**Background**

A builder of small dosing and pick-and-place machines needs a compact axis drive that knows its position as soon as it is switched on. The product is a 25 mm square brushless servo motor, 16 W, with a split absolute magnetic encoder on its rear end. "Split" means that the encoder has no bearing of its own.

**Goals**

- Torque at the shaft: 0.05 N m continuous at 3,000 rpm, 0.15 N m peak. Top speed 6,000 rpm. Supply 48 V.
- Position within a turn to at least 17 bits. Turns are counted with the supply off, from a 3.6 V cell in the machine's cable. Encoder supply 5 V, data by RS485.
- A fitter can reach the encoder, and change either lead, without disturbing bearings or winding.
- 1,500 motors a year, at a works cost of at most €150.

**Constraints**

- Mounting face 25 mm square, with a pilot 22 h7 x 2.5 mm and four M2.5 threads on a 28 mm circle. It bolts to an aluminium plate of 150 x 150 x 6 mm.
- Plain output shaft 6 h6, its tip 18 mm in front of the mounting face.
- At most 90 mm long behind the mounting face, and 30 x 35 mm across, over screw heads and lead exits. At most 200 g without leads.
- Both leads leave on one side, toward the mounting face.
- Shaft loads: 25 N sideways, 9 mm in front of the mounting face, and 12 N of thrust toward the motor. The thrust must not unseat the rotor.
- Dry indoor use, IP40.
- The maker is a small motor workshop that assembles by hand. New tooling may add at most €20 to each motor in the first year.

**Design reasoning**

**What the shaft and the supply ask for**

The side load sits 11.5 mm in front of the front bearing's middle, and the bearings are 50.5 mm apart. The rear bearing therefore takes 25 × 11.5 / 50.5 = 5.7 N and the front one 30.7 N. The weakest loaded section of the shaft is a 5.7 mm grinding undercut at the front bearing. It sees about 275 N mm, or 32 × 275 / (π × 5.7³) = 15 MPa. Even tripled for the groove's notch effect, that is 45 MPa, and hardened 420 bears over 300 MPa in fatigue. Strength is no problem. Heat, voltage and room are.

**Torque without a gear**

A 3:1 gear stage would need only a third of the motor torque. It would also need 18,000 rpm from the rotor to give 6,000 at the shaft, and its backlash would lie outside the encoder's view. The drive is direct.

An outer rotor would give more torque for its length, but it needs a fixed shell round it, and the winding's heat would have to leave through a thin inner tube. I put the winding outside: a stack of 21.96 mm bonded into a 22 mm bore, with an aluminium body carrying the heat to the mounting face. Beside the stack, the middle of each side is 1.5 mm thick.

The stack has nine teeth and is 32 mm long. Six neodymium magnets sit on a hexagonal core. A 16 mm stack would halve the flux and double the current. Copper loss would then more than double, because the end turns don't shrink with the stack.

**Turns, current and heat**

Each tooth carries 34 turns of 0.25 mm wire, with three coils in series per phase. I estimate a linkage of 9.3 mWb per phase, to be tested. That is 1.58 T in a tooth 1.8 mm wide, and a torque of 1.5 × 3 × 0.0093 × √2 = 0.059 N m per ampere rms. Line voltage at 6,000 rpm is 30 V peak. Twice the turns would need 60 V, which the supply can't give.

Allowing for warm magnets, rated torque takes 0.9 A. Copper loss is 3 × 0.9² × 2.82 Ω = 7 W cold and about 9 W hot. At 18 A/mm² the wire is worked hard, so the rating depends on the machine's plate.

**Keeping the rotor seated and whole**

The front bearing (6 x 13 x 5) is fixed between a lip and a snap ring, and bonded. The rear one (5 x 11 x 5) floats in an 11.02 mm seat. A wave spring behind it is pressed from 3.8 to 2 mm at 10 N/mm, which gives 18 N. Estimated tolerance is 3 N, so at least 15 N stands against the 12 N thrust, with no shims for the fitters to choose.

The core is part of the shaft, in hardened 420 stainless, which is magnetic and carries flux between the poles. At 6,000 rpm a 1.3 g magnet pulls outward with about 2.4 N, which the adhesive holds easily: it is 0.02 MPa on the magnet's seat, against several MPa. A 0.1 mm stainless sleeve shuts in any chip. The air gap outside it is 0.3 mm.

**An encoder carrier with one open corner**

The rear housing holds the rear bearing and the encoder board. A closed cup would hide the hub's set screws, so one corner is cut away above 6 mm from the joint. With the shaft turned half round, a key reaches both screws there.

Two other corners become posts for the board. Long screws through board and posts could hold the whole housing, but removing the board would then free the bearing. The housing instead has its own fixings: a 22 mm spigot, a dowel, one M2 screw in the last corner, and two M1.6 screws through the body's walls into the spigot.

The aluminium hub stops on the bearing's inner ring. This leaves 1.2 mm between its magnet and the angle chip without adjustment. A soft steel washer under the hub screens the motor's field, and a steel ring on the board's back leads stray fields round the sensor. The hub also carries a polished stainless ring.

**Two leads out of one side**

Leads soldered to the winding would mean opening the motor to change one. The board that joins the coils therefore has a tongue, which passes through a notch in the body to a socket outside. The encoder's plug enters from the same side, and its six cores run forward in a channel under the cap.

Both leads leave through rubber grommets under a 6 mm cover. The grommets end 19.5 mm behind the mounting face. A jacket bent at 8.8 mm radius still clears the machine's plate by 9 mm.

**Where tooling pays at 1,500 a year**

A die-cast body would need a costly die and still need its bores machined. The cost aim settles this: body, rear housing and cap are all cut from the same 25 mm square 6061 bar. The body and cap keep its brushed faces. They are anodised, with seats, threads and the earth point masked.

Tools are kept for parts that repeat. The laminations, 96,000 a year, get a progressive die. End insulators and grommets, 3,000 a year each, get small moulds. Slot liners are laser-cut film. Shaft and hub are turned. Bearings, magnets, sleeve, spring, screws, connectors and chips are bought.

**Assembly and service**

1. The stack is bonded, lined, wound, soldered to its board and varnished.
2. The front bearing goes in from the front, so that it can be changed later: at 13 mm it can't pass the stator's 12 mm bore. The stator goes in from behind, its tongue in the notch.
3. The balanced rotor follows on a guide, then the rear housing, hub and board.
4. Leads are plugged in from outside, then the lead cover and cap go on.

For service the cap slides off under two slackened screws. Removing the lead cover as well gives access to the leads' inner plugs and the earth screw.

**Verdict against the brief**

- Continuous torque, peak torque (2.7 A rms) and both speeds: to be tested, the continuous rating on the stated plate.
- Position: the chip gives 21 bits, so 17 is met as resolution. Accuracy to 17 bits, or 0.003°, isn't shown: such chips err by some hundredths of a degree. It needs at least a correction table taken against a reference encoder, to be tested. Turn count from the cell: to be tested.
- 5 V supply and RS485: planned in the encoder board's circuit, to be tested. The regulator, transceiver and turn latches aren't drawn on the board yet, and must be added before release.
- Access to encoder and leads: met; the rear housing's three screws stay in.
- Mounting face and shaft: met, 25 mm square, pilot 22 h7 x 2.5 mm, four M2.5 on 28 mm, shaft 6 h6 with its tip at 18 mm.
- Length: met, 81 mm of 90. About 9 mm behind the board's screws is empty, so the cap could be shorter.
- Across: met, 26.3 x 31 mm with screw heads, of 30 x 35.
- Mass: estimated at 175 g of 200, to be weighed.
- Lead exits: met, both on the underside and toward the mounting face.
- Side load: met for shaft strength; bearing life to be tested. Thrust: 18 N of spring force against 12 N; the 3 N tolerance is to be tested.
- IP40: to be tested. Lead cover and cap leave a gap of 0.2 mm between them.
- Works cost and tooling: not costed. Before release the motor must be priced against €150, and die and moulds against 1,500 × €20 = €30,000. Common bar stock, few tools and shim-free assembly serve them.

I accept some weak spots. The stator is bonded in, so a burnt winding costs the body too. The front bearing must be warmed to come out. The power lead's inner plug clears the earth screw by 0.6 mm, and by about 0.2 mm at the end of the tongue's play. The lead cover is screwed down only at its front end, where the grommets push.

design.py (build123d, millimetres) builds the pieces and their assembly, and ends with product, the parts list, where each made piece names the folder of its shop programs. Its other words: bodies: what moves as one, the first standing still; joins: how the copies of a body hold; joints: a tree, each at 0 in the pose drawn; after: joints that move first; holds_by: the pair that keeps a setting, or hand, or load; flexible: thin and springy; stops: copies that meet at the end of a range; cables: drawn only; order: each copy with the way it comes from, and how far; show: about six seconds of the product at work; stands: false if it is held, hung or bolted down; mounted: what a wall, door or bench holds; comes_out: pulls right out; in_place: wound, tied or threaded where it sits; yearly: how many are made in a year; spec: the ratings, loads, sizes and flows of such a product; drives: what moves each axis; tools: tool points with their payload. Part 1 of 2:

FILE: design.py
"""Brushless servo motor, 25 mm frame, 16 W, with a split absolute magnetic encoder. The cap is drawn off.

Pieces are built along Z, the motor's axis, with +Y up, +X toward the screw side and -Y toward the leads.
Names that end in _AT are stations on that axis, measured from the mounting flange toward the cap.
"""

import math

from build123d import *


# ---- Housing
FRAME, FRAME_R, BODY_L = 25, 1, 54
EDGE = 0.3  # edge break and lead-in
TUMBLED_R = 0.15  # what tumbling leaves of a sharp edge
PILOT_D, PILOT_H, PILOT_R = 22, 2.5, 0.6  # pilot 22 h7
MOUNT_PCD, MOUNT_D, MOUNT_DEPTH = 28, 2.5, 5.5  # flange of the 25 mm servo frame, 4 x M2.5
FRONT_SEAT_D = 13.02  # the fixed bearing is bonded in, between snap ring and lip
LIP_D, FRONT_BEARING_AT, LIP_GAP = 11, 0, 0.05
RELIEF_D, RELIEF_W = 13.4, 0.9
SNAP_D, SNAP_B, SNAP_T, SNAP_GROOVE_W = 13.5, 1.3, 1, 1.1  # snap ring SB 13
WALL_AT, WINDING_ROOM_D = 6.5, 21.4
STATOR_BORE_D = 22  # H7
CORNER = 9.3  # screws and dowel, from both middle planes
BOARD_CORNERS = [(CORNER, CORNER), (-CORNER, -CORNER)]
HIDDEN_CORNER, DOWEL_CORNER = (CORNER, -CORNER), (-CORNER, CORNER)
SCREW_D, SCREW_CLEAR_D = 2, 2.2
REAR_SCREW_L, REAR_SCREW_DEPTH = 10, 5.6
SMALL_D, SMALL_CLEAR_D, SMALL_L, SMALL_DEPTH = 1.6, 1.8, 4, 3.3  # side, cap, cover and earth screws
SIDE_SCREW_AT, SIDE_SCREW_ANGLES = 51, (0, -90)  # with the rear screw they hold the end shield, metal on metal
DOWEL_D, DOWEL_L, DOWEL_SLIP_D, DOWEL_DEPTH, DOWEL_DRILLED = 2, 6, 2.03, 3.3, 3.9  # H7/m6, shut in between two blind holes
PITCH = {1.6: 0.35, 2: 0.4, 2.5: 0.45}

# ---- Bearings, shielded, class P5, clearance C3: bore, outside, width, inner ring's outside
FRONT_BEARING, REAR_BEARING = (6, 13, 5, 8.2), (5, 11, 5, 6.9)
REAR_BEARING_AT = 50.5
WAVE_OD, WAVE_ID, WAVE_T, WAVES, WAVE_TURNS = 10.8, 8.8, 0.25, 2.5, 4
WAVE_L, WAVE_FREE = 2, 3.8  # 10 N/mm: 18 N, within 3 N over all tolerances, against a rated thrust of 12 N

# ---- Rear housing
REAR_W, REAR_R, REAR_L = 23.7, 1.6, 14
LAND_H, TAPER = 1.5, 0.4  # beyond the land each side falls away, so that a cap tilted by 3 degrees can't wedge
SILL_H, FLOOR_H, POCKET = 6, 5.7, 9  # heights above the joint face; half the pocket's width
POST, POST_BEVEL, POST_ROOT_R = 7.8, (1.5, 0.5), 1  # the window's edges; the bevel and the root's blend along the upper one
CUTTER_R = 1.6  # inside corners
SPIGOT_D, SPIGOT_H = 21.98, 5
REAR_SEAT_D, REAR_LIP_D = 11.02, 8.5  # the rear bearing floats
RECESS_D, RECESS_H = 14.6, 4.3
HEAD_ROOM_U = 7.2  # the corner is open from here outward, for the rear screw's head
BOARD_SCREW_L, BOARD_SCREW_DEPTH = 5, 4.5  # they hold only the board, at 0.08 N m
PIN_SPOTS, PIN_D, PIN_H, PIN_HOLE_D = [(9.6, 0.9), (3, -9.6)], 0.94, 0.8, 1  # two pins centre and clock the board
CAP_SCREW_YS, CAP_SCREW_H, CAP_SCREW_DEPTH = (-4, 4), 2.4, 4

# ---- Cap
CAP_L, CAP_OFF = 27, 23
SKIRT_W, SKIRT_L = 23.8, 17.2  # slides over the rear housing
CAP_ROOM_W, CAP_ROOM_R, CAP_END = 22.4, 5.5, 1
LOOSENED = 180  # degrees by which the cap screws are undone while the cap is off

# ---- Stator: nine slots
TEETH, FIRST_TOOTH = 9, -90  # degrees from +X
STACK_AT, SHEET_T, SHEETS = 11, 0.5, 64
STACK_L = SHEETS * SHEET_T  # baked to this length within 0.25, with a sheet more or less
STACK_OD, STACK_ID = 21.96, 12
TOOTH_W, SHOE_U, YOKE_U, SLOT_MOUTH, SLOT_R = 1.8, 6.55, 9.4, 1.1, 0.3  # _U: along a tooth, from the axis
PEG_CIRCLE_R, PEG_HOLE_D, PEG_D, PEG_H, PEG_ANGLE = 10.05, 0.8, 0.7, 0.8, 80
LINER_T, LINER_PROUD = 0.125, 1  # the liner stands out of both ends of the stack, into a rebate of each insulator
LINING = 0.15  # what the winding keeps from the iron
INSULATOR_OD, INSULATOR_ID, INSULATOR_T, INSULATOR_H, CROWN_R = 21.2, STACK_ID, 1.6, 3.6, 0.4
GATE_FLAT_U = 10  # a flat on the insulator's rim keeps the gate's vestige clear of the housing
LINER_L, REBATE_H = STACK_L + 2 * LINER_PROUD, INSULATOR_T - CROWN_R
NEEDLE_LANE = 1  # stays free down the middle of each slot, for a winding needle of 0.8
TAIL_D, TAIL, TAIL_PROUD = 0.5, (8.6, 1.2), 0.2  # a wire end, doubled and tinned; where the ends rise; how far above the ring they are clipped
RING_OD, RING_ID, RING_T, TAIL_HOLE_D, PEG_SLOT_W = 21.7, 12.4, 1.2, 0.7, 1
HALF_PITCH = math.radians(180 / TEETH)
RING_AT = STACK_AT + STACK_L + INSULATOR_H

# ---- Rotor: six poles
TIP_AT, OUTPUT_D, TIP_EDGE = -18, 5.996, 0.4  # output shaft 6 h6
JOURNAL_FIT = 0.002  # js5 in a P5 bore is 0.002 tight on average, and is locked with retaining compound
POLES, CORE_AF, CORE_AT, CORE_L = 6, 8, 10.5, 33
MAGNET_W, MAGNET_T, MAGNET_R = 4.2, 1.5, 3.2  # the gap widens toward a pole's edges, which holds cogging to 2.5 % of the rated torque
ROTOR_D, SLEEVE_T = 11.4, 0.1
BALANCE_OD, BALANCE_D, BALANCE_T, BALANCE_SEAT_D = 11.16, 7, 2, 6.96
CENTRE_D = 1.6  # 60 degree centres for turning and grinding
NECK_D, SEAT_EDGE, UNDERCUT_W, UNDERCUT = 6.4, 0.1, 0.7, 0.15
STUB_D, STUB_END_AT, FLAT_AT, FLAT_U = 4.99, 62.6, 59.4, 2.2  # encoder stub, 5 mm

# ---- Encoder
HUB_AT = REAR_BEARING_AT + REAR_BEARING[2]
HUB_BORE, HUB_NECK_D = 5, 6.7
HUB_STEPS = [(13.6, 4), (15.4, 6.8), (10, 8.7)]  # diameter, and where it starts above the neck's end
HUB_L, HUB_BREAK = 10.2, 0.2
SET_SCREW_D, SET_SCREW_L, SET_SCREW_H, SET_SCREW_ANGLES = 2, 4, 5.6, (0, -90)
SENSOR_MAGNET_D, SENSOR_MAGNET_T, MAGNET_POCKET_D = 6, 2.5, 6.06
BEAD_D, BEAD_T, BEAD_R, COLLAR_D, GLUE_GAP = 14, 1.2, 0.5, 12, 0.04
WASHER_OD, WASHER_ID, WASHER_T = 14.4, 7.4, 0.5
BOARD_W, BOARD_T, BOARD_BIG_R, BOARD_R = 22, 1.2, 7, 1.2
BOARD_AT = BODY_L + REAR_L
SHIELD_OD, SHIELD_ID, SHIELD_H = 18.4, 11, 0.9
GROOVE_RS, GROOVE_W, GROOVE_DEPTH = (6.8, 8.25), 1, 0.55  # as wide as the smallest cutter
RIBS, RIB_TIP_D, BAY_ANGLE = 12, 10.2, 14  # ribs in the shield ring's bore, and the arc of the bay between two
CAPACITORS = [(9.8, 4.5, 90), (-7.1, -7.1, -45)]  # x, y, turn
SOCKET_X, SOCKET_Y, SOCKET_PITCH, SOCKET_H, PLUG_BACK = -2.6, -8, 0.8, 1.75, 2  # JST SUR, six ways, its mouth toward the leads

# ---- Leads: both are plugged in from outside, and leave under a cover on the underside.
CABLE_D, PHASE_WIRE_D, SIGNAL_WIRE_D = 2.8, 0.8, 0.4
NOTCH_X, NOTCH_W, TONGUE_NOTCH_AT, CORE_NOTCH_AT = 4.7, 4.4, 45, 49  # the ring's tongue passes the housing at +x, the encoder's cores at -x
PLUG_WAY_X, PLUG_WAY_H = 1.5, 2.4  # the board plug's way through the rear housing's wall: its +x side, and its height
CHANNEL_U, CHANNEL_STEP_H = 10.8, 4  # the cores' channel under the cap: its floor, from the axis, and where it narrows
TONGUE_W, HEAD_W, HEAD_US = 3.8, 7, (12.9, 16.6)  # the ring's tongue, and its head outside the housing
HEAD_X = 4.2  # the middle of head and socket; the plug clears the earth screw wherever the tongue lies in its notch
RING_SOCKET, RING_SOCKET_U, RING_PITCH, RING_PIN_D, RING_PIN_HOLE_D = (3.4, 6, 4.5), 14.8, 1.5, 0.5, 0.75
RING_PLUG, RING_PLUG_IN = (2.2, 4.8, 5), 3.5  # the plug's body, and how far it goes in
EARTH_X, EARTH_AT, EARTH_SCREW_L, TAG_T, TAG_L, TAG_ANGLE = 8.7, 40.4, 3, 0.3, 4.3, 45
COVER_W, COVER_ATS, COVER_H, COVER_FLANGE_T, COVER_WALL = 22.8, (25, 53.8), 6, 1.4, 1
COVER_LEFT, NOSE_W, NOSE_L = -9.3, 15, 5  # the box's -x side, and the nose that clamps the grommets
COVER_SCREWS = [(x, COVER_ATS[0] + NOSE_L / 2) for x in (-9.4, 9.4)]  # x, station
SEAT_X, SEAT_W, SEAT_DEPTH, SEAT_L = 4, 4.8, 4.6, NOSE_L + COVER_WALL  # the power lead's seat lies at +x, the encoder lead's at -x
GROMMET_AT = COVER_ATS[0] + SEAT_L
GROMMET_SQUEEZE, GROMMET_R, GROMMET_FLANGE, GROMMET_TAIL = 0.4, 0.5, (7, 2), (4.6, 4.45, 5.5)  # flange: width, length; tail: both diameters, length
POWER_PLUG, SIGNAL_PLUG = (6.85, 6.85, 14), (9.2, 3.6, 9.5)
POWER_PLUG_SPOT, SIGNAL_PLUG_SPOT = (18, 34), (-SEAT_X, 9.6)  # x and station of the end that the cable enters

UP, DOWN = (Align.CENTER, Align.CENTER, Align.MIN), (Align.CENTER, Align.CENTER, Align.MAX)


def turned(x, y, degrees):
    """A point turned about the axis."""
    c, s = math.cos(math.radians(degrees)), math.sin(math.radians(degrees))
    return x * c - y * s, x * s + y * c


def lathe_section(points):
    """Half a section through the axis, from (diameter, z) points."""
    with BuildSketch(Plane.XZ, mode=Mode.PRIVATE) as section:
        Polygon(*[(d / 2, z) for d, z in points], align=None)
    return section.sketch


def drilled_depth(d, depth):
    """How deep the tap drill goes under a thread."""
    return depth + 2 * PITCH[d]


def blind_hole(d, depth, drill_d, drill_depth):
    """The room of a tapped or reamed hole along -Z, with its lead-in and the drill's point."""
    point = drill_d / 2 * math.tan(math.radians(20))
    with BuildPart(mode=Mode.PRIVATE) as hole:
        revolve(lathe_section([(0, 0), (d + 0.2, 0), (d, -0.1), (d, -depth), (drill_d, -depth), (drill_d, -drill_depth), (0, -drill_depth - point)]), Axis.Z)
    return hole.part


def tapped_hole(d, depth):
    return blind_hole(d, depth, d - PITCH[d], drilled_depth(d, depth))


def dowel_hole(d):
    return blind_hole(d, DOWEL_DEPTH, DOWEL_D - 0.1, DOWEL_DRILLED)


def end_edges(part, end):
    """The outline of a part's lowest (0) or highest (-1) face."""
    return part.faces().sort_by(Axis.Z)[end].outer_wire().edges()


def rounded_outline(corners):
    """A sketch from (x, y) or (x, y, radius) corners."""
    with BuildSketch(mode=Mode.PRIVATE) as outline:
        Polygon(*[c[:2] for c in corners], align=None)
        for x, y, r in (c for c in corners if len(c) == 3):
            fillet(outline.vertices().sort_by_distance((x, y, 0))[0], r)
    return outline.sketch


def on_underside(x, z, u=FRAME / 2):
    """A place u below the axis, whose own z points down."""
    return Location((x, -u, z), (90, 0, 0))


def on_side(angle, u, z):
    """A place u from the axis, whose own z points outward."""
    return Rot(0, 0, angle) * Location((u, 0, z), (0, 90, 0))


# ======================================================================== frame
MOUNT_HOLES = [turned(MOUNT_PCD / 2, 0, 45 + 90 * k) for k in range(4)]
SNAP_AT, SHOULDER_AT = FRONT_BEARING_AT - SNAP_T, FRONT_BEARING_AT + FRONT_BEARING[2]
LIP_AT = SHOULDER_AT + LIP_GAP
NOTCHES = [(NOTCH_X, TONGUE_NOTCH_AT), (-NOTCH_X, CORE_NOTCH_AT)]  # x, and the station of the closed end
NOTCH_DEPTH = 4.5  # through the wall where it is thickest
UNDERSIDE_THREADS = [*COVER_SCREWS, (EARTH_X, EARTH_AT)]


def make_housing():
    """Square body with the front wall, pilot and fixed bearing's seat; z = 0 is the flange."""
    seat, groove = FRONT_SEAT_D, (SNAP_AT, SNAP_AT + SNAP_GROOVE_W)
    with BuildPart() as housing:
        with BuildSketch():
            RectangleRounded(FRAME, FRAME, FRAME_R)
        extrude(amount=BODY_L)
        chamfer(end_edges(housing, 0) + end_edges(housing, -1), EDGE)
        Cylinder(PILOT_D / 2, PILOT_H, align=DOWN)
        fillet(end_edges(housing, 0), PILOT_R)
        # bearing seat with ring groove, lip, winding room and stator bore
        revolve(lathe_section([
            (0, -PILOT_H), (seat + 2 * EDGE, -PILOT_H), (seat, EDGE - PILOT_H),
            (seat, groove[0]), (SNAP_D, groove[0]), (SNAP_D, groove[1]), (seat, groove[1]),
            (seat, LIP_AT - RELIEF_W), (RELIEF_D, LIP_AT - RELIEF_W), (RELIEF_D, LIP_AT), (LIP_D, LIP_AT), (LIP_D, WALL_AT - EDGE), (LIP_D + 2 * EDGE, WALL_AT),
            (WINDING_ROOM_D, WALL_AT), (WINDING_ROOM_D, STACK_AT), (STATOR_BORE_D, STACK_AT),
            (STATOR_BORE_D, BODY_L - EDGE), (STATOR_BORE_D + 2 * EDGE, BODY_L), (0, BODY_L)]), Axis.Z, mode=Mode.SUBTRACT)
        with Locations(*[Location((x, y, 0), (180, 0, 0)) for x, y in MOUNT_HOLES]):
            add(tapped_hole(MOUNT_D, MOUNT_DEPTH), mode=Mode.SUBTRACT)
        with Locations((*HIDDEN_CORNER, BODY_L)):
            add(tapped_hole(SCREW_D, REAR_SCREW_DEPTH), mode=Mode.SUBTRACT)
        with Locations((*DOWEL_CORNER, BODY_L)):
            add(dowel_hole(DOWEL_D), mode=Mode.SUBTRACT)
        # notches for the leads, and holes for the side, cover and earth screws
        with BuildSketch(Plane.XZ.offset(FRAME / 2)):
            for x, end in NOTCHES:
                with Locations((x, BODY_L)):
                    RectangleRounded(NOTCH_W, 2 * (BODY_L - end), CUTTER_R)
        extrude(amount=-NOTCH_DEPTH, mode=Mode.SUBTRACT)
        with Locations(*[on_side(a, FRAME / 2, SIDE_SCREW_AT) for a in SIDE_SCREW_ANGLES]):
            Cylinder(SMALL_CLEAR_D / 2, FRAME - STATOR_BORE_D, align=DOWN, mode=Mode.SUBTRACT)
        with Locations(*[on_underside(*place) for place in UNDERSIDE_THREADS]):
            add(tapped_hole(SMALL_D, SMALL_DEPTH), mode=Mode.SUBTRACT)
    return housing.part


POCKETS = [(-POST, -POCKET, POCKET, POST), (-POCKET, -POST, POST, POCKET)]  # together they leave both posts standing
SEAT_H = HUB_AT + WAVE_L - BODY_L
TOP_W, TOP_R = REAR_W - 2 * TAPER, REAR_R - TAPER
SIDE_SCREW_H = SIDE_SCREW_AT - BODY_L


def upper_post():
    """The upper post's edge toward the window, from inside the pocket to beyond the bevel."""
    out, (wide, deep) = (REAR_W + TOP_W) / 4, POST_BEVEL
    return [(POST, 0), (POST, out - deep, EDGE), (POST + 3 * wide, out + 2 * deep)]


def channel_corners():
    """The cores' channel in the underside, as (x, z), counter-clockwise from beyond the top."""
    left, right, top = -NOTCH_X - NOTCH_W / 2, -NOTCH_X + NOTCH_W / 2, REAR_L + 2
    return [(left, top), (left, -2 * CUTTER_R, CUTTER_R), (right, -2 * CUTTER_R, CUTTER_R), (right, CHANNEL_STEP_H, CUTTER_R),
            (PLUG_WAY_X, CHANNEL_STEP_H, CUTTER_R), (PLUG_WAY_X, top)]


def make_rear_housing():
    """End shield and encoder carrier, open at one corner; z = 0 is the joint face."""
    with BuildPart() as rear:
        with BuildSketch():
            RectangleRounded(REAR_W, REAR_W, REAR_R)
        extrude(amount=LAND_H)
        extrude(rear.faces().sort_by(Axis.Z)[-1], amount=REAR_L - LAND_H, taper=math.degrees(math.atan2(TAPER, REAR_L - LAND_H)))
        chamfer(end_edges(rear, -1), EDGE)
        Cylinder(SPIGOT_D / 2, SPIGOT_H, align=DOWN)
        chamfer(end_edges(rear, 0), EDGE)
        # window, pocket and room for the hidden screw's head
        with BuildPart(mode=Mode.SUBTRACT) as window:
            with BuildSketch(Plane.XY.offset(SILL_H)):
                post = upper_post()
                add(rounded_outline([(POST, -POST), *post[1:], (post[-1][0], FRAME), (-FRAME, FRAME), (-FRAME, -POST)]))
            extrude(amount=REAR_L)
            fillet(end_edges(window, 0).filter_by(lambda e: e.center().X > POST - 0.1 and e.center().Y < post[-1][1]), POST_ROOT_R)
        with BuildSketch(Plane.XY.offset(FLOOR_H)):
            for x0, y0, x1, y1 in POCKETS:
                with Locations(((x0 + x1) / 2, (y0 + y1) / 2)):
                    RectangleRounded(x1 - x0, y1 - y0, CUTTER_R)
            with Locations((HEAD_ROOM_U, -HEAD_ROOM_U)):
                Rectangle(FRAME / 2, FRAME / 2, align=(Align.MIN, Align.MAX))
        extrude(amount=REAR_L, mode=Mode.SUBTRACT)
        # the window's edges are broken: both sides of the lower post, and the sill's rim
        post_face = rear.faces().filter_by(Axis.Y).sort_by_distance((-CORNER, -POST, REAR_L - 1))[0]
        fillet(post_face.edges().filter_by(lambda e: e.length > REAR_L / 2), TUMBLED_R)
        sill = rear.faces().filter_by(Axis.Z).sort_by_distance((-CORNER, CORNER, SILL_H))[0]
        fillet(sill.edges().filter_by(lambda e: max(-e.center().X, e.center().Y) > BOARD_W / 2 and e.length > REAR_R), TUMBLED_R)
        # bearing seat, lip and recess for the shield washer
        revolve(lathe_section([
            (0, -SPIGOT_H), (REAR_SEAT_D + 2 * EDGE, -SPIGOT_H), (REAR_SEAT_D, EDGE - SPIGOT_H), (REAR_SEAT_D, SEAT_H), (REAR_LIP_D, SEAT_H),
            (REAR_LIP_D, RECESS_H), (RECESS_D, RECESS_H), (RECESS_D, SILL_H), (0, SILL_H)]), Axis.Z, mode=Mode.SUBTRACT)
        # the cores' channel, and the board plug's way through the wall
        with BuildSketch(Plane.XZ.offset(CHANNEL_U)):
            add(rounded_outline(channel_corners()))
        extrude(amount=FRAME / 2 - CHANNEL_U, mode=Mode.SUBTRACT)
        left = channel_corners()[0][0]
        with Locations((left, 1 - POCKET, REAR_L - PLUG_WAY_H)):
            Box(PLUG_WAY_X - left, FRAME, PLUG_WAY_H, align=(Align.MIN, Align.MAX, Align.MIN), mode=Mode.SUBTRACT)
        with Locations(*[(x, y, REAR_L) for x, y in PIN_SPOTS]):
            Cylinder(PIN_D / 2, PIN_H, align=UP)
        chamfer([e for f in rear.faces().group_by(Axis.Z)[-1] for e in f.edges()], TUMBLED_R)
        with Locations(*[(x, y, REAR_L) for x, y in BOARD_CORNERS]):
            add(tapped_hole(SCREW_D, BOARD_SCREW_DEPTH), mode=Mode.SUBTRACT)
        with Locations(HIDDEN_CORNER):
            Cylinder(SCREW_CLEAR_D / 2, REAR_L, align=UP, mode=Mode.SUBTRACT)
        with Locations(Location((*DOWEL_CORNER, 0), (180, 0, 0))):
            add(dowel_hole(DOWEL_SLIP_D), mode=Mode.SUBTRACT)
        with Locations(*[on_side(a, SPIGOT_D / 2, SIDE_SCREW_H) for a in SIDE_SCREW_ANGLES]):
            add(tapped_hole(SMALL_D, SMALL_DEPTH), mode=Mode.SUBTRACT)
        with Locations(*[Location((REAR_W / 2, y, CAP_SCREW_H), (0, 90, 0)) for y in CAP_SCREW_YS]):
            add(tapped_hole(SMALL_D, CAP_SCREW_DEPTH), mode=Mode.SUBTRACT)
    return rear.part


def make_cap():
    """Cover that slides over the rear housing and meets the body flush; z = 0 is its mouth."""
    with BuildPart() as cap:
        Box(FRAME, FRAME, CAP_L, align=UP)
        fillet(cap.edges().filter_by(Axis.Z) + end_edges(cap, -1), FRAME_R)
        with BuildSketch():
            RectangleRounded(SKIRT_W, SKIRT_W, REAR_R)
        extrude(amount=SKIRT_L, mode=Mode.SUBTRACT)
        chamfer(cap.faces().sort_by(Axis.Z)[0].inner_wires()[0].edges(), EDGE)
        with BuildSketch():
            RectangleRounded(CAP_ROOM_W, CAP_ROOM_W, CAP_ROOM_R)
        extrude(amount=CAP_L - CAP_END, mode=Mode.SUBTRACT)
        # open slots slide under the heads of the cap screws
        with BuildSketch(Plane.YZ.offset(FRAME / 2)):
            with Locations(*[(y, 0) for y in CAP_SCREW_YS]):
                SlotCenterToCenter(2 * CAP_SCREW_H, SMALL_CLEAR_D, rotation=90)
        extrude(amount=-2, mode=Mode.SUBTRACT)
    return cap.part


COVER_ROOM = (COVER_LEFT + COVER_WALL, GROMMET_AT, COVER_W / 2 - COVER_WALL, COVER_ATS[1] - COVER_WALL)


def hood_corners():
    """The raised part of the lead cover, as (x, station), counter-clockwise: the nose, and the box behind it."""
    (front, rear), right, nose = COVER_ATS, COVER_W / 2, NOSE_W / 2
    step, r = front + NOSE_L, CUTTER_R + COVER_WALL
    return [(nose, front, FRAME_R / 2), (nose, step, CUTTER_R), (right, step, FRAME_R), (right, rear, r), (COVER_LEFT, rear, r), (COVER_LEFT, GROMMET_AT, FRAME_R),
            (-nose, GROMMET_AT + COVER_LEFT + nose, CUTTER_R), (-nose, front, FRAME_R / 2)]


def make_lead_cover():
    """Shuts in both plugs' cores and clamps the grommets on the housing."""
    (front, rear), (x0, y0, x1, y1) = COVER_ATS, COVER_ROOM
    with BuildPart() as cover:
        with BuildSketch():
            add(rounded_outline(hood_corners()))
        extrude(amount=COVER_H)
        chamfer(end_edges(cover, -1), EDGE)
        with BuildSketch():
            with Locations((0, (front + rear) / 2)):
                RectangleRounded(COVER_W, rear - front, FRAME_R)
        extrude(amount=COVER_FLANGE_T)
        with BuildSketch():
            with Locations(((x0 + x1) / 2, (y0 + y1) / 2)):
                RectangleRounded(x1 - x0, y1 - y0, CUTTER_R)
        extrude(amount=COVER_H - COVER_WALL, mode=Mode.SUBTRACT)
        with BuildSketch(Plane.XZ.offset(-GROMMET_AT)):
            with GridLocations(2 * SEAT_X, 0, 2, 1):
                Rectangle(SEAT_W, SEAT_DEPTH, align=(Align.CENTER, Align.MIN))
                Trapezoid(SEAT_W + 2 * EDGE, EDGE, 45, align=(Align.CENTER, Align.MIN))
        extrude(amount=SEAT_L, mode=Mode.SUBTRACT)
        with Locations(*COVER_SCREWS):
            Cylinder(SMALL_CLEAR_D / 2, COVER_H, align=UP, mode=Mode.SUBTRACT)
    return cover.part


# ======================================================================== stator
def mirrored_slot(half):
    """Both flanks of a slot that lies along +X, from corners given along and across the tooth beside it."""
    lower = [(*turned(u, v, -180 / TEETH), *r) for u, v, *r in half]
    return lower + [(x, -y, *r) for x, y, *r in reversed(lower) if abs(y) > 1e-6]


def flank_v(u, gap):
    """Where the flank of a gap down the slot's middle lies across a tooth."""
    return u * math.tan(HALF_PITCH) - gap / 2 / math.cos(HALF_PITCH)


def slot_corners(inset=0.0):
    """A slot from inside the bore to the yoke, counter-clockwise."""
    shoe, flank, yoke, r = SHOE_U + inset, TOOTH_W / 2 + inset, YOKE_U - inset, SLOT_R - inset
    return mirrored_slot([(5, flank_v(5, SLOT_MOUTH)), (shoe, flank_v(shoe, SLOT_MOUTH)), (shoe, flank, r), (yoke, flank, r), (yoke, yoke * math.tan(HALF_PITCH), r)])


def liner_corners(inset=0.0):
    """A face of the slot liner, from lip to lip; the lips cover the shoes up to the mouth."""
    shoe, flank, yoke, r = SHOE_U + inset, TOOTH_W / 2 + inset, YOKE_U - inset, SLOT_R - inset
    return mirrored_slot([(shoe, flank_v(SHOE_U, SLOT_MOUTH)), (shoe, flank, r), (yoke, flank, r), (yoke, yoke * math.tan(HALF_PITCH), r)])


PEG_SPOTS = [turned(PEG_CIRCLE_R, 0, PEG_ANGLE + 120 * k) for k in range(3)]
TAIL_SPOTS = [[turned(TAIL[0], side * TAIL[1], 360 / TEETH * k) for side in (-1, 1)] for k in range(TEETH)]  # start and end of each coil
LEAD_SPOTS = [(RING_SOCKET_U, HEAD_X + RING_PITCH * k) for k in (-1, 0, 1)]  # U, V, W


def make_lamination():
    with BuildPart() as lamination:
        with BuildSketch():
            Circle(STACK_OD / 2)
            Circle(STACK_ID / 2, mode=Mode.SUBTRACT)
            with PolarLocations(0, TEETH, start_angle=180 / TEETH):
                add(rounded_outline(slot_corners()), mode=Mode.SUBTRACT)
            with Locations(*PEG_SPOTS):
                Circle(PEG_HOLE_D / 2, mode=Mode.SUBTRACT)
        extrude(amount=SHEET_T)
    return lamination.part


def make_slot_liner():
    """Creased polyester film."""
    with BuildPart() as liner:
        with BuildSketch():
            add(rounded_outline(liner_corners() + liner_corners(LINER_T)[::-1]))
        extrude(amount=LINER_L)
    return liner.part


def make_end_insulator():
    """Rim, crowned teeth and inner tabs that keep the end turns, rebated for the liners; z = 0 lies on the stack."""
    with BuildPart() as insulator:
        with BuildSketch():
            Circle(INSULATOR_OD / 2)
            Circle(INSULATOR_ID / 2, mode=Mode.SUBTRACT)
            with Locations((GATE_FLAT_U, 0)):
                Rectangle(INSULATOR_OD, INSULATOR_OD, align=(Align.MIN, Align.CENTER), mode=Mode.SUBTRACT)
            with PolarLocations(0, TEETH, start_angle=180 / TEETH):
                add(rounded_outline(slot_corners(LINING)), mode=Mode.SUBTRACT)
        extrude(amount=INSULATOR_H)
        with BuildSketch():
            with PolarLocations(0, TEETH, start_angle=180 / TEETH):
                add(rounded_outline(mirrored_slot([(5, TOOTH_W / 2), (YOKE_U, TOOTH_W / 2, SLOT_R), (YOKE_U, flank_v(YOKE_U, 0), SLOT_R)])))
        extrude(amount=REBATE_H, mode=Mode.SUBTRACT)
        with BuildPart(mode=Mode.PRIVATE) as bed:
            with BuildSketch(Plane.YZ.offset(SHOE_U + LINING)):
                with Locations((0, REBATE_H)):
                    Rectangle(TOOTH_W + 1, INSULATOR_H, align=(Align.CENTER, Align.MIN))
                RectangleRounded(TOOTH_W + 2 * LINING, 2 * INSULATOR_T, CROWN_R, mode=Mode.SUBTRACT)
            extrude(amount=YOKE_U - SHOE_U - 2 * LINING)
        with PolarLocations(0, TEETH):
            add(bed.part, mode=Mode.SUBTRACT)
        with Locations(*[(x, y, -PEG_H) for x, y in PEG_SPOTS]):
            Cylinder(PEG_D / 2, INSULATOR_H + 2 * PEG_H, align=UP)
        chamfer([e for end in (0, -1) for f in insulator.faces().group_by(Axis.Z)[end] for e in f.edges()], 0.15)
    return insulator.part


def make_coil():
    """The winding round the tooth on +X, with both wire ends; z = 0 is the stack's middle."""
    # 34 turns, drawn as their envelope
    inner_w, inner_l = TOOTH_W + 2 * LINING, STACK_L + 2 * INSULATOR_T
    with BuildPart() as coil:
        for u in (SHOE_U + LINING, YOKE_U - LINING):
            build = flank_v(u, NEEDLE_LANE) - inner_w / 2
            with BuildSketch(Plane.YZ.offset(u)):
                RectangleRounded(inner_w + 2 * build, inner_l + 2 * build, build + CROWN_R)
        loft()
        with BuildSketch(Plane.YZ):
            RectangleRounded(inner_w, inner_l, CROWN_R)
        extrude(amount=YOKE_U, mode=Mode.SUBTRACT)
        with Locations(*[(x, y, inner_l / 2 + TAIL_PROUD) for x, y in TAIL_SPOTS[0]]):
            Cylinder(TAIL_D / 2, INSULATOR_H - INSULATOR_T + RING_T, align=UP)
    return coil.part


def tongue_corners():
    """The ring's tongue from rim to rim, counter-clockwise."""
    (neck, end), r = HEAD_US, PEG_SLOT_W / 2
    half = [(neck, NOTCH_X, TONGUE_W / 2), (neck, HEAD_X, HEAD_W / 2), (end, HEAD_X, HEAD_W / 2)]
    rim = [(math.sqrt(RING_OD ** 2 / 4 - y ** 2), y) for y in (NOTCH_X - TONGUE_W / 2, NOTCH_X + TONGUE_W / 2)]
    return [rim[0], *[(u, middle - v, r) for u, middle, v in half], *[(u, middle + v, r) for u, middle, v in reversed(half)], rim[1]]


def make_connection_ring():
    """Board that puts each phase's three coils in series, forms the star, and leads the phases out of the housing to their socket."""
    with BuildPart() as ring:
        with BuildSketch():
            Circle(RING_OD / 2)
            add(rounded_outline(tongue_corners()))
            Circle(RING_ID / 2, mode=Mode.SUBTRACT)
            with PolarLocations(PEG_CIRCLE_R + 1, 3, start_angle=PEG_ANGLE):
                SlotCenterToCenter(2, PEG_SLOT_W, mode=Mode.SUBTRACT)
            with Locations(*[spot for pair in TAIL_SPOTS for spot in pair]):
                Circle(TAIL_HOLE_D / 2, mode=Mode.SUBTRACT)
            with Locations(*LEAD_SPOTS):
                Circle(RING_PIN_HOLE_D / 2, mode=Mode.SUBTRACT)
        extrude(amount=RING_T)
    return ring.part


# ======================================================================== rotor
CORE_D = CORE_AF / math.cos(math.pi / POLES)
POLE_ANGLES = [(k + 0.5) * 360 / POLES for k in range(POLES)]
CENTRE_DEPTH = CENTRE_D / 2 / math.tan(math.radians(30))
# Each round length of the shaft: diameter, from and to which station
SHAFT_FRONT = [(OUTPUT_D, TIP_AT, FRONT_BEARING_AT - 0.5), (FRONT_BEARING[0] + JOURNAL_FIT, FRONT_BEARING_AT - 0.5, SHOULDER_AT), (BALANCE_SEAT_D, SHOULDER_AT, CORE_AT)]
SHAFT_REAR = [(BALANCE_SEAT_D, CORE_AT + CORE_L, CORE_AT + CORE_L + 3), (NECK_D, CORE_AT + CORE_L + 3, REAR_BEARING_AT),
              (REAR_BEARING[0] + JOURNAL_FIT, REAR_BEARING_AT, HUB_AT - 0.2), (STUB_D, HUB_AT - 0.2, STUB_END_AT)]
# Grinding undercuts at the bearings' shoulders: diameter of the seat, and the station of the groove's front flank.
SHAFT_UNDERCUTS = [(FRONT_BEARING[0], SHOULDER_AT - UNDERCUT_W), (REAR_BEARING[0], REAR_BEARING_AT)]


def make_shaft():
    """One piece with the hexagonal rotor core; z = 0 lies in the plane of the flange."""
    with BuildPart() as shaft:
        with BuildSketch(Plane.XY.offset(CORE_AT)):
            RegularPolygon(CORE_D / 2, POLES)
        extrude(amount=CORE_L)
        for d, start, end in SHAFT_FRONT + SHAFT_REAR:
            with Locations((0, 0, start)):
                Cylinder(d / 2, end - start, align=UP)
        chamfer(end_edges(shaft, 0), TIP_EDGE)
        chamfer(end_edges(shaft, -1), EDGE)
        ring_seats = shaft.edges().filter_by(GeomType.CIRCLE).filter_by(lambda e: abs(2 * e.radius - BALANCE_SEAT_D) < 1e-3).sort_by(Axis.Z)
        chamfer([ring_seats[0], ring_seats[-1]], SEAT_EDGE)
        for d, start in SHAFT_UNDERCUTS:
            root = d - 2 * UNDERCUT
            revolve(lathe_section([(root, start), (ROTOR_D, start), (ROTOR_D, start + UNDERCUT_W), (root, start + UNDERCUT_W)]), Axis.Z, mode=Mode.SUBTRACT)
        with Locations(Pos(0, 0, TIP_AT), Location((0, 0, STUB_END_AT), (180, 0, 0))):
            Cone(CENTRE_D / 2, 0, CENTRE_DEPTH, align=UP, mode=Mode.SUBTRACT)
        with Locations(*[Rot(0, 0, a) * Pos(FLAT_U, 0, FLAT_AT) for a in SET_SCREW_ANGLES]):
            Box(1, STUB_D, STUB_END_AT - FLAT_AT, align=(Align.MIN, Align.CENTER, Align.MIN), mode=Mode.SUBTRACT)
    return shaft.part


def make_rotor_magnet():
    """Loaf-shaped pole on the flat at +X."""
    with BuildPart() as magnet:
        with BuildSketch():
            with Locations((CORE_AF / 2 + MAGNET_T - MAGNET_R, 0)):
                Circle(MAGNET_R)
            with Locations((CORE_AF / 2, 0)):
                Rectangle(MAGNET_R, MAGNET_W, align=(Align.MIN, Align.CENTER), mode=Mode.INTERSECT)
        extrude(amount=CORE_L)
    return magnet.part


def ring(outside, bore, length, edge=0.0):
    """A plain ring on z = 0, with its edges broken."""
    with BuildPart() as plain:
        with BuildSketch():
            Circle(outside / 2)
            Circle(bore / 2, mode=Mode.SUBTRACT)
        extrude(amount=length)
        if edge:
            chamfer(plain.edges().filter_by(GeomType.CIRCLE), edge)
    return plain.part


def make_magnet_sleeve():
    """Drawn tube, centred on both balance rings and 0.1 clear of the magnets."""
    return ring(ROTOR_D, ROTOR_D - 2 * SLEEVE_T, CORE_L + 2 * BALANCE_T)


def make_balance_ring():
    """Shuts in the magnets, carries the sleeve, and gives metal to drill from its face in balancing."""
    return ring(BALANCE_OD, BALANCE_D, BALANCE_T, EDGE)


# ======================================================================== encoder
def make_hub():
    """Non-magnetic holder of the sensor magnet; its neck stops on the rear bearing's inner ring at z = 0."""
    (low_d, low_z), (high_d, high_z), (boss_d, boss_z) = HUB_STEPS
    boss_d, floor = boss_d - GLUE_GAP, HUB_L - SENSOR_MAGNET_T
    with BuildPart() as hub:
        revolve(lathe_section([
            (HUB_BORE + 2 * EDGE, 0), (HUB_NECK_D, 0), (HUB_NECK_D, low_z), (low_d - 2 * HUB_BREAK, low_z), (low_d, low_z + HUB_BREAK), (low_d, high_z),
            (high_d - 2 * HUB_BREAK, high_z), (high_d, high_z + HUB_BREAK), (high_d, boss_z - HUB_BREAK), (high_d - 2 * HUB_BREAK, boss_z), (boss_d, boss_z),
            (boss_d, HUB_L - EDGE), (boss_d - 2 * EDGE, HUB_L), (MAGNET_POCKET_D + 2 * EDGE, HUB_L), (MAGNET_POCKET_D, HUB_L - EDGE),
            (MAGNET_POCKET_D, floor), (HUB_BORE, floor), (HUB_BORE, EDGE)]), Axis.Z)
        with Locations(*[Rot(0, 0, a) * Location((0, 0, SET_SCREW_H), (0, 90, 0)) for a in SET_SCREW_ANGLES]):
            Cylinder(SET_SCREW_D / 2, high_d, align=UP, mode=Mode.SUBTRACT)
    return hub.part


HUB_RING_L = HUB_L - HUB_STEPS[2][1]


def make_hub_ring():
    """Polished, non-magnetic ring on the hub's boss."""
    bore = HUB_STEPS[2][0]
    with BuildPart() as bead:
        Cylinder(BEAD_D / 2, BEAD_T, align=UP)
        fillet(bead.edges().filter_by(GeomType.CIRCLE), BEAD_R)
        Cylinder(COLLAR_D / 2, HUB_RING_L, align=UP)
        revolve(lathe_section([(0, 0), (bore + 2 * EDGE, 0), (bore, EDGE), (bore, HUB_RING_L), (0, HUB_RING_L)]), Axis.Z, mode=Mode.SUBTRACT)
    return bead.part


def make_shield_washer():
    """Keeps the motor's stray field from the sensor."""
    return ring(WASHER_OD, WASHER_ID, WASHER_T)


def board_corners():
    half = BOARD_W / 2
    return [(half, half, BOARD_R), (-half, half, BOARD_BIG_R), (-half, -half, BOARD_R), (half, -half, BOARD_BIG_R)]


def make_encoder_board():
    with BuildPart() as board:
        with BuildSketch():
            add(rounded_outline(board_corners()))
            with Locations(*BOARD_CORNERS):
                Circle(SCREW_CLEAR_D / 2, mode=Mode.SUBTRACT)
            with Locations(*PIN_SPOTS):
                Circle(PIN_HOLE_D / 2, mode=Mode.SUBTRACT)
        extrude(amount=BOARD_T)
    return board.part


BAY_R = (SHIELD_ID - GROOVE_W) / 2


def make_shield_ring():
    """Three concentric lands of soft steel that lead stray fields round the sensor, with a ribbed bore."""
    with BuildPart() as shield:
        with BuildSketch():
            Circle(SHIELD_OD / 2)
            Circle(RIB_TIP_D / 2, mode=Mode.SUBTRACT)
        extrude(amount=SHIELD_H)
        with BuildSketch(Plane.XY.offset(SHIELD_H)):
            for r in sorted(GROOVE_RS, reverse=True):
                Circle(r + GROOVE_W / 2)
                Circle(r - GROOVE_W / 2, mode=Mode.SUBTRACT)
        extrude(amount=-GROOVE_DEPTH, mode=Mode.SUBTRACT)
        fillet(shield.edges().group_by(Axis.Z)[-1].filter_by(lambda e: e.radius > SHIELD_ID / 2), TUMBLED_R)
        with BuildSketch():
            with PolarLocations(0, RIBS):
                SlotArc(CenterArc((0, 0), BAY_R, -BAY_ANGLE / 2, BAY_ANGLE, mode=Mode.PRIVATE), GROOVE_W)
        extrude(amount=SHIELD_H, mode=Mode.SUBTRACT)
    return shield.part


def make_grommet():
    """Flange, block and tail, moulded on the lead's jacket."""
    (flange_w, flange_l), (root_d, tip_d, tail_l), high = GROMMET_FLANGE, GROMMET_TAIL, SEAT_DEPTH + GROMMET_SQUEEZE
    with BuildPart() as grommet:
        for wide, length in ((flange_w, -flange_l), (SEAT_W + GROMMET_SQUEEZE, SEAT_L)):
            with BuildSketch():
                RectangleRounded(wide, high, GROMMET_R)
            extrude(amount=length)
        with Locations((0, 0, SEAT_L)):
            Cone(root_d / 2, tip_d / 2, tail_l, align=UP)
        Hole(CABLE_D / 2)
    return grommet.part


# ======================================================================== bought parts
def ball_track(bearing):
    """Radius of the balls' circle, and of a ball."""
    bore, outside = bearing[:2]
    return (bore + outside) / 4, (outside - bore) / 6


def make_inner_ring(bearing):
    bore, _, width, shoulder = bearing
    circle_r, ball_r = ball_track(bearing)
    with BuildPart() as inner:
        add(ring(shoulder, bore, width, 0.15))
        with Locations((0, 0, width / 2)):
            Torus(circle_r, ball_r + 0.01, mode=Mode.SUBTRACT)
    return inner.part


def make_outer_ring(bearing):
    # balls and both shields are drawn as one with this ring
    _, outside, width, shoulder = bearing
    circle_r, ball_r = ball_track(bearing)
    land, gap = outside - 1.6, shoulder + 0.2
    with BuildPart() as outer:
        revolve(lathe_section([(land, 0), (outside - 0.3, 0), (outside, 0.15), (outside, width - 0.15), (outside - 0.3, width), (land, width),
                               (land, width - 0.3), (gap, width - 0.3), (gap, width - 1), (land, width - 1), (land, 1), (gap, 1), (gap, 0.3), (land, 0.3)]), Axis.Z)
        with Locations((0, 0, width / 2)), PolarLocations(circle_r, 8):
            Sphere(ball_r)
    return outer.part


def make_snap_ring():
    with BuildPart() as snap:
        add(ring(SNAP_D, SNAP_D - 2 * SNAP_B, SNAP_T))
        Box(SNAP_D, 3.5, SNAP_T, align=(Align.MIN, Align.CENTER, Align.MIN), mode=Mode.SUBTRACT)
    return snap.part


def make_wave_spring():
    """One flat wire whose turns meet crest to crest, drawn 0.1 into each of its seats; z = 0 is its middle."""
    top, half_waves = WAVE_L + 0.2 - WAVE_T, round(2 * WAVES)
    pitch = (top - WAVE_T) / (WAVE_TURNS - 1)
    turns = [k / half_waves for k in range(half_waves * WAVE_TURNS + 1)]
    troughs = [0 if turn < 1 else (turn - 1) * pitch + WAVE_T + 0.02 for turn in turns]
    crests = [top if turn > WAVE_TURNS - 1 else turn * pitch for turn in turns]
    levels = [(troughs, crests)[k % 2][k] for k in range(len(turns))]
    with BuildPart() as spring:
        for turn, start, end in zip(turns, levels, levels[1:]):
            for phase in range(0, 181, 45):
                with BuildSketch(Plane.XZ.rotated((0, 0, 360 * turn + phase / WAVES))):
                    with Locations(((WAVE_OD + WAVE_ID) / 4, start + (end - start) * math.sin(math.radians(phase / 2)) ** 2 - top / 2)):
                        Rectangle((WAVE_OD - WAVE_ID) / 2, WAVE_T)
            loft()
    return spring.part


def shank(d, length):
    tip = 0.12 * d
    return [(d, 0), (d, tip - length), (d - 2 * tip, -length), (0, -length)]


def make_pan_screw(d, length):
    """ISO 7045."""
    head_d, head_h = 2 * d, {1.6: 1.3, 2: 1.6}[d]
    with BuildPart() as screw:
        revolve(lathe_section([(0, head_h), (head_d, head_h), (head_d, 0), *shank(d, length)]), Axis.Z)
        fillet(end_edges(screw, -1), 0.55 * head_h)
        with BuildSketch(Plane.XY.offset(head_h)):
            Rectangle(d, d / 4)
            Rectangle(d / 4, d)
        extrude(amount=-0.6 * head_h, mode=Mode.SUBTRACT)
    return screw.part


def make_socket_screw(d, length):
    """ISO 4762."""
    head_d = {1.6: 3, 2: 3.8}[d]
    with BuildPart() as screw:
        revolve(lathe_section([(0, d), (head_d - 0.3, d), (head_d, 0.9 * d), (head_d, 0), *shank(d, length)]), Axis.Z)
        with BuildSketch(Plane.XY.offset(d)):
            RegularPolygon(1.5 / 2, 6, major_radius=False)
        extrude(amount=-0.55 * d, mode=Mode.SUBTRACT)
    return screw.part


def make_set_screw():
    """ISO 4026."""
    with BuildPart() as screw:
        revolve(lathe_section([(0, 0), *shank(SET_SCREW_D, SET_SCREW_L)]), Axis.Z)
        with BuildSketch():
            RegularPolygon(0.9 / 2, 6, major_radius=False)
        extrude(amount=-1.2, mode=Mode.SUBTRACT)
    return screw.part


def make_pin(d, length):
    """A dowel or a disc magnet."""
    with BuildPart() as pin:
        Cylinder(d / 2, length, align=UP)
        chamfer(pin.edges().filter_by(GeomType.CIRCLE), 0.2)
    return pin.part


def make_earth_tag():
    """Eye on z = 0, crimp barrel toward +Y."""
    with BuildPart() as tag:
        with BuildSketch():
            Circle(1.6)
            Rectangle(1.2, TAG_L, align=(Align.CENTER, Align.MIN))
            Circle(0.85, mode=Mode.SUBTRACT)
        extrude(amount=TAG_T)
        with BuildSketch(Plane.XZ.offset(-TAG_L)):
            with Locations((0, TAG_T + PHASE_WIRE_D / 2)):
                Circle(0.65)
                Circle(PHASE_WIRE_D / 2 - 0.05, mode=Mode.SUBTRACT)
        extrude(amount=1.8)
    return tag.part


def make_angle_chip():
    """TSSOP-16 on z = 0."""
    with BuildPart() as chip:
        Box(5, 4.4, 1.1, align=UP)
        with GridLocations(0.65, 5.4, 8, 2):
            Box(0.25, 1, 0.3, align=UP)
    return chip.part


def make_processor():
    """QFN-28 on z = 0."""
    with BuildPart() as chip:
        Box(4, 4, 0.6, align=UP)
    return chip.part


def make_capacitor():
    """Moulded case 3216 on z = 0."""
    with BuildPart() as capacitor:
        Box(3.2, 1.6, 1.6, align=UP)
        fillet(end_edges(capacitor, -1), 0.3)
    return capacitor.part


def make_board_socket():
    """Side entry, mouth toward +X, on z = 0; the ledges at both ends key the plug."""
    with BuildPart() as socket:
        Box(2.6, 7, SOCKET_H, align=UP)
        with Locations((-0.5, 0, 0.25)):
            Box(2, 5.4, 1.25, align=(Align.MIN, Align.CENTER, Align.MIN), mode=Mode.SUBTRACT)
            Box(2, 6.2, 0.6, align=(Align.MIN, Align.CENTER, Align.MIN), mode=Mode.SUBTRACT)
    return socket.part


def make_board_plug():
    """In the socket's coordinates."""
    with BuildPart() as plug:
        with Locations((-0.5, 0, 0.25)):
            Box(PLUG_BACK + 0.5, 5.4, 1.25, align=(Align.MIN, Align.CENTER, Align.MIN))
            Box(PLUG_BACK + 0.5, 6.2, 0.6, align=(Align.MIN, Align.CENTER, Align.MIN))
    return plug.part


def ring_plug_section():
    """The ring plug across its way in, with the rib that keys it."""
    with BuildSketch(mode=Mode.PRIVATE) as section:
        Rectangle(*RING_PLUG[:2])
        with Locations((RING_PLUG[0] / 2, 0)):
            Rectangle(0.6, RING_PITCH)
    return section.sketch


def make_ring_socket():
    """Upright header on z = 0, its three pins along Y and through the board."""
    with BuildPart() as socket:
        Box(*RING_SOCKET, align=UP)
        with BuildSketch(Plane.XY.offset(RING_SOCKET[2])):
            add(ring_plug_section())
        extrude(amount=-RING_PLUG_IN, mode=Mode.SUBTRACT)
        with GridLocations(0, RING_PITCH, 1, 3):
            Cylinder(RING_PIN_D / 2, RING_T + 0.6, align=DOWN)
    return socket.part


def make_ring_plug():
    """In the socket's coordinates."""
    with BuildPart() as plug:
        with BuildSketch(Plane.XY.offset(RING_SOCKET[2] - RING_PLUG_IN)):
            add(ring_plug_section())
        extrude(amount=RING_PLUG[2])
    return plug.part

def make_lead_plug(size, columns, rows, pitch):
    """Latching plug with a key rib; the cable enters at z = 0 and the contacts face -Z."""
    wide, high, long = size
    with BuildPart() as plug:
        Box(wide, high, long, align=DOWN)
        chamfer(plug.edges().filter_by(Axis.Z), EDGE)
        with BuildSketch(Plane.XY.offset(-long)):
            with GridLocations(pitch, pitch, columns, rows):
                Rectangle(0.6 * pitch, 0.6 * pitch)
        extrude(amount=long / 2, mode=Mode.SUBTRACT)
        with BuildSketch(Plane.YZ):
            Polygon((high / 2, -long + 1), (high / 2 + 0.9, -long + 3), (high / 2 + 0.9, -long / 2), (high / 2, -long / 2), align=None)
        extrude(amount=1.2, both=True)
    return plug.part


# ======================================================================== assembly
AXIS_H = FRAME / 2 + COVER_H
MOTOR = Plane(origin=(0, 0, AXIS_H), x_dir=(0, 1, 0), z_dir=(1, 0, 0)).location  # the motor lies level, shaft toward -x
FLIP = Rot(180, 0, 0)
SIDEWAYS = Rot(0, 90, 0)
LEAD_Y = -FRAME / 2 - SEAT_DEPTH / 2


def at(station, x=0.0, y=0.0, turn=0.0):
    return MOTOR * Pos(x, y, station) * Rot(0, 0, turn)


def spot(x, y, station):
    return [station, x, y + AXIS_H]


if __name__ == "__main__":
    lamination, liner, insulator, coil = make_lamination(), make_slot_liner(), make_end_insulator(), make_coil()
    magnet, balance_ring, grommet, capacitor = make_rotor_magnet(), make_balance_ring(), make_grommet(), make_capacitor()
    corner_screw, small_screw, set_screw = make_pan_screw(SCREW_D, BOARD_SCREW_L), make_pan_screw(SMALL_D, SMALL_L), make_set_screw()
    tooth_angles = [FIRST_TOOTH + 360 / TEETH * k for k in range(TEETH)]
    assembly = Compound(children=[
        at(0) * make_housing(),  # Housing-1
        at(FRONT_BEARING_AT) * make_outer_ring(FRONT_BEARING),  # Front bearing outer-1
        at(FRONT_BEARING_AT) * make_inner_ring(FRONT_BEARING),  # Front bearing inner-1
        at(SNAP_AT) * make_snap_ring(),  # Snap ring-1
        *[at(STACK_AT + SHEET_T * k, turn=FIRST_TOOTH) * lamination for k in range(SHEETS)],  # Stator lamination
        *[at(STACK_AT - LINER_PROUD, turn=a + 180 / TEETH) * liner for a in tooth_angles],  # Slot liner
        at(STACK_AT, turn=FIRST_TOOTH + 2 * PEG_ANGLE) * FLIP * insulator,  # End insulator-1
        at(STACK_AT + STACK_L, turn=FIRST_TOOTH) * insulator,  # End insulator-2
        *[at(STACK_AT + STACK_L / 2, turn=a) * coil for a in tooth_angles],  # Stator coil
        at(RING_AT, turn=FIRST_TOOTH) * make_connection_ring(),  # Connection ring-1
        at(RING_AT, HEAD_X, -RING_SOCKET_U, FIRST_TOOTH) * FLIP * make_ring_socket(),  # Ring socket-1
        at(RING_AT, HEAD_X, -RING_SOCKET_U, FIRST_TOOTH) * FLIP * make_ring_plug(),  # Ring plug-1
        at(0) * make_shaft(),  # Shaft-1
        *[at(CORE_AT, turn=a) * magnet for a in POLE_ANGLES],  # Rotor magnet
        at(CORE_AT - BALANCE_T) * make_magnet_sleeve(),  # Magnet sleeve-1
        *[at(s) * balance_ring for s in (CORE_AT - BALANCE_T, CORE_AT + CORE_L)],  # Balance ring
        at(REAR_BEARING_AT) * make_outer_ring(REAR_BEARING),  # Rear bearing outer-1
        at(REAR_BEARING_AT) * make_inner_ring(REAR_BEARING),  # Rear bearing inner-1
        at(HUB_AT + WAVE_L / 2) * make_wave_spring(),  # Wave spring-1
        at(BODY_L - DOWEL_DEPTH, *DOWEL_CORNER) * make_pin(DOWEL_D, DOWEL_L),  # Dowel-1
        at(BODY_L) * make_rear_housing(),  # Rear housing-1
        at(BODY_L + FLOOR_H, *HIDDEN_CORNER) * make_socket_screw(SCREW_D, REAR_SCREW_L),  # Rear screw-1
        *[MOTOR * on_side(a, FRAME / 2, SIDE_SCREW_AT) * small_screw for a in SIDE_SCREW_ANGLES],  # Side screw
        MOTOR * on_underside(EARTH_X, EARTH_AT) * Rot(0, 0, 180 - TAG_ANGLE) * make_earth_tag(),  # Earth tag-1
        MOTOR * on_underside(EARTH_X, EARTH_AT, FRAME / 2 + TAG_T) * make_socket_screw(SMALL_D, EARTH_SCREW_L),  # Earth screw-1
        *[at(GROMMET_AT, x, LEAD_Y) * FLIP * grommet for x in (SEAT_X, -SEAT_X)],  # Grommet
        MOTOR * on_underside(0, 0) * make_lead_cover(),  # Lead cover-1
        *[MOTOR * on_underside(x, s, FRAME / 2 + COVER_FLANGE_T) * small_screw for x, s in COVER_SCREWS],  # Cover screw
        at(BODY_L + RECESS_H) * make_shield_washer(),  # Shield washer-1
        at(HUB_AT) * make_hub(),  # Hub-1
        at(HUB_AT + HUB_STEPS[2][1]) * make_hub_ring(),  # Hub ring-1
        at(HUB_AT + HUB_L - SENSOR_MAGNET_T) * make_pin(SENSOR_MAGNET_D, SENSOR_MAGNET_T),  # Sensor magnet-1
        *[at(HUB_AT + SET_SCREW_H, turn=a) * Pos(FLAT_U + SET_SCREW_L, 0) * SIDEWAYS * set_screw for a in SET_SCREW_ANGLES],  # Set screw
        at(BOARD_AT) * make_encoder_board(),  # Encoder board-1
        at(BOARD_AT) * FLIP * make_angle_chip(),  # Angle chip-1
        at(BOARD_AT, SOCKET_X, SOCKET_Y, -90) * FLIP * make_board_socket(),  # Board socket-1
        at(BOARD_AT, SOCKET_X, SOCKET_Y, -90) * FLIP * make_board_plug(),  # Board plug-1
        at(BOARD_AT + BOARD_T) * make_processor(),  # Processor-1
        *[at(BOARD_AT + BOARD_T, x, y, a) * capacitor for x, y, a in CAPACITORS],  # Capacitor
        at(BOARD_AT + BOARD_T) * make_shield_ring(),  # Shield ring-1
        *[at(BOARD_AT + BOARD_T, x, y) * corner_screw for x, y in BOARD_CORNERS],  # Corner screw
        *[at(BODY_L + CAP_SCREW_H, FRAME / 2 + PITCH[SMALL_D] * LOOSENED / 360, y) * SIDEWAYS * small_screw for y in CAP_SCREW_YS],  # Cap screw
        at(POWER_PLUG_SPOT[1], POWER_PLUG_SPOT[0], POWER_PLUG[1] / 2 - AXIS_H, 180) * FLIP * make_lead_plug(POWER_PLUG, 2, 2, 3),  # Power plug-1
        at(SIGNAL_PLUG_SPOT[1], SIGNAL_PLUG_SPOT[0], SIGNAL_PLUG[1] / 2 - AXIS_H) * make_lead_plug(SIGNAL_PLUG, 6, 1, 1.25),  # Encoder plug-1
        at(BODY_L + CAP_OFF) * make_cap(),  # Cap-1
    ])


# ======================================================================== product
def copies(name, count):
    return [f"{name}-{k + 1}" for k in range(count)]


def made(folder, material, finish, **more):
    return {"folder": folder, "material": material, "finish": finish, **more}


def thread(d, start, end):
    return {"male": False, "d": d, "pitch": PITCH[d], "from": list(start), "to": list(end)}


def put(*names, way=(1, 0, 0), travel=12):
    return {"put": list(names), "from": list(way), "travel": travel}


def cable(d, finish, *stops):
    """stops: a point (x, y, station) and the way that the cable runs there, in the motor's coordinates."""
    return {"d": d, "finish": finish, "through": [["frame", spot(*p), [w[2], w[0], w[1]]] for p, w in stops]}


LAMINATIONS, LINERS, COILS, MAGNETS = copies("Stator lamination", SHEETS), copies("Slot liner", TEETH), copies("Stator coil", TEETH), copies("Rotor magnet", POLES)
CAP_CLAMPS = ["lower cap screw", "upper cap screw"]
BACK, FORWARD, DOWNWARD = (0, 0, 1), (0, 0, -1), (0, -1, 0)  # ways of a cable, in the motor's coordinates
FROM_FRONT, FROM_BELOW, FROM_SIDE = (-1, 0, 0), (0, 0, -1), (0, 1, 0)
JACKET_ATS = GROMMET_AT + GROMMET_FLANGE[1], GROMMET_AT - SEAT_L - GROMMET_TAIL[2]  # the grommet's two ends
PHASE_PITCH, SIGNAL_PITCH, SIGNAL_BEND_R, JACKET_BEND_R = 0.95, 0.55, 1.25, 8.8


def power_core(colour, start, right, up):
    """From its terminal to its place in the power lead's jacket."""
    end = SEAT_X + right * PHASE_PITCH / 2, LEAD_Y + up * PHASE_PITCH / 2, JACKET_ATS[0]
    return cable(PHASE_WIRE_D, f"{colour} plastic", start, (end, FORWARD))


def phase_start(k):
    return (LEAD_SPOTS[k][1], -RING_SOCKET_U, RING_AT - RING_SOCKET[2] + RING_PLUG_IN - RING_PLUG[2]), FORWARD


def signal_core(colour, k):
    """From way k + 1 of the board plug along the channel, out through the housing's notch, and with slack to the jacket."""
    across, y, station = 2.5 - k, SOCKET_Y - PLUG_BACK, BOARD_AT - SOCKET_H / 2
    x, lane, floor = SOCKET_X + across * SOCKET_PITCH, across * SIGNAL_PITCH - NOTCH_X, y - SIGNAL_BEND_R
    return cable(SIGNAL_WIRE_D, f"{colour} plastic", ((x, y, station), DOWNWARD), ((x, floor, station - SIGNAL_BEND_R), FORWARD),
                 ((lane, floor, BODY_L + CHANNEL_STEP_H), FORWARD), ((lane, floor, BODY_L), FORWARD), ((lane, LEAD_Y + 1.4, CORE_NOTCH_AT + 0.5), (0, -0.6, -0.8)),
                 ((lane, LEAD_Y - 1.8, STACK_AT + STACK_L), FORWARD), ((across * 0.28 - SEAT_X, LEAD_Y + 0.25 * (-1) ** k, JACKET_ATS[0]), FORWARD))


def jacket(finish, x, *stops):
    """Straight through its grommet, and on to its plug."""
    return cable(CABLE_D, finish, *[((x, LEAD_Y, s), FORWARD) for s in JACKET_ATS], *stops)


TAG_X, TAG_S = turned(0, -1, -TAG_ANGLE)
EARTH_START = (EARTH_X + TAG_L * TAG_X, -FRAME / 2 - TAG_T - PHASE_WIRE_D / 2, EARTH_AT + TAG_L * TAG_S), (TAG_X, 0, TAG_S)
SIGNAL_COLOURS = ["red", "black", "yellow", "green", "brown", "white"]  # 5 V, 0 V, data A, data B, cell plus, cell minus

product = {
    "name": "Servo motor, 25 mm frame, with split absolute magnetic encoder",
    "yearly": 1500,
    "pieces": {  # brushed aluminium is clear anodised, with seats, threads and the earth point masked
        "Housing": made("housing", "aluminium 6061-T6", "brushed aluminium", threads=[
            *[thread(MOUNT_D, (x, y, 0), (x, y, MOUNT_DEPTH)) for x, y in MOUNT_HOLES],
            thread(SCREW_D, (*HIDDEN_CORNER, BODY_L), (*HIDDEN_CORNER, BODY_L - REAR_SCREW_DEPTH)),
            *[thread(SMALL_D, (x, -FRAME / 2, s), (x, SMALL_DEPTH - FRAME / 2, s)) for x, s in UNDERSIDE_THREADS]]),
        "Rear housing": made("rear_housing", "aluminium 6061-T6", "brushed aluminium", threads=[
            *[thread(SCREW_D, (x, y, REAR_L), (x, y, REAR_L - BOARD_SCREW_DEPTH)) for x, y in BOARD_CORNERS],
            *[thread(SMALL_D, *[(*turned(u, 0, a), SIDE_SCREW_H) for u in (SPIGOT_D / 2, SPIGOT_D / 2 - SMALL_DEPTH)]) for a in SIDE_SCREW_ANGLES],
            *[thread(SMALL_D, (REAR_W / 2, y, CAP_SCREW_H), (REAR_W / 2 - CAP_SCREW_DEPTH, y, CAP_SCREW_H)) for y in CAP_SCREW_YS]]),
        "Lead cover": made("lead_cover", "aluminium 6061-T6", "brushed aluminium"),
        "Cap": made("cap", "aluminium 6061-T6", "brushed aluminium"),
        "Shaft": made("shaft", "stainless steel 420", "polished stainless steel"),
        "Balance ring": made("balance_ring", "brass C360", "brass"),
        "Stator lamination": made("stator_lamination", "electrical steel M400-50A", "dark grey steel"),
        "Slot liner": made("slot_liner", "PET", "white plastic"),
        "End insulator": made("end_insulator", "PA6-GF30 V0", "black plastic"),
        "Connection ring": made("connection_ring", "FR4", "green plastic"),
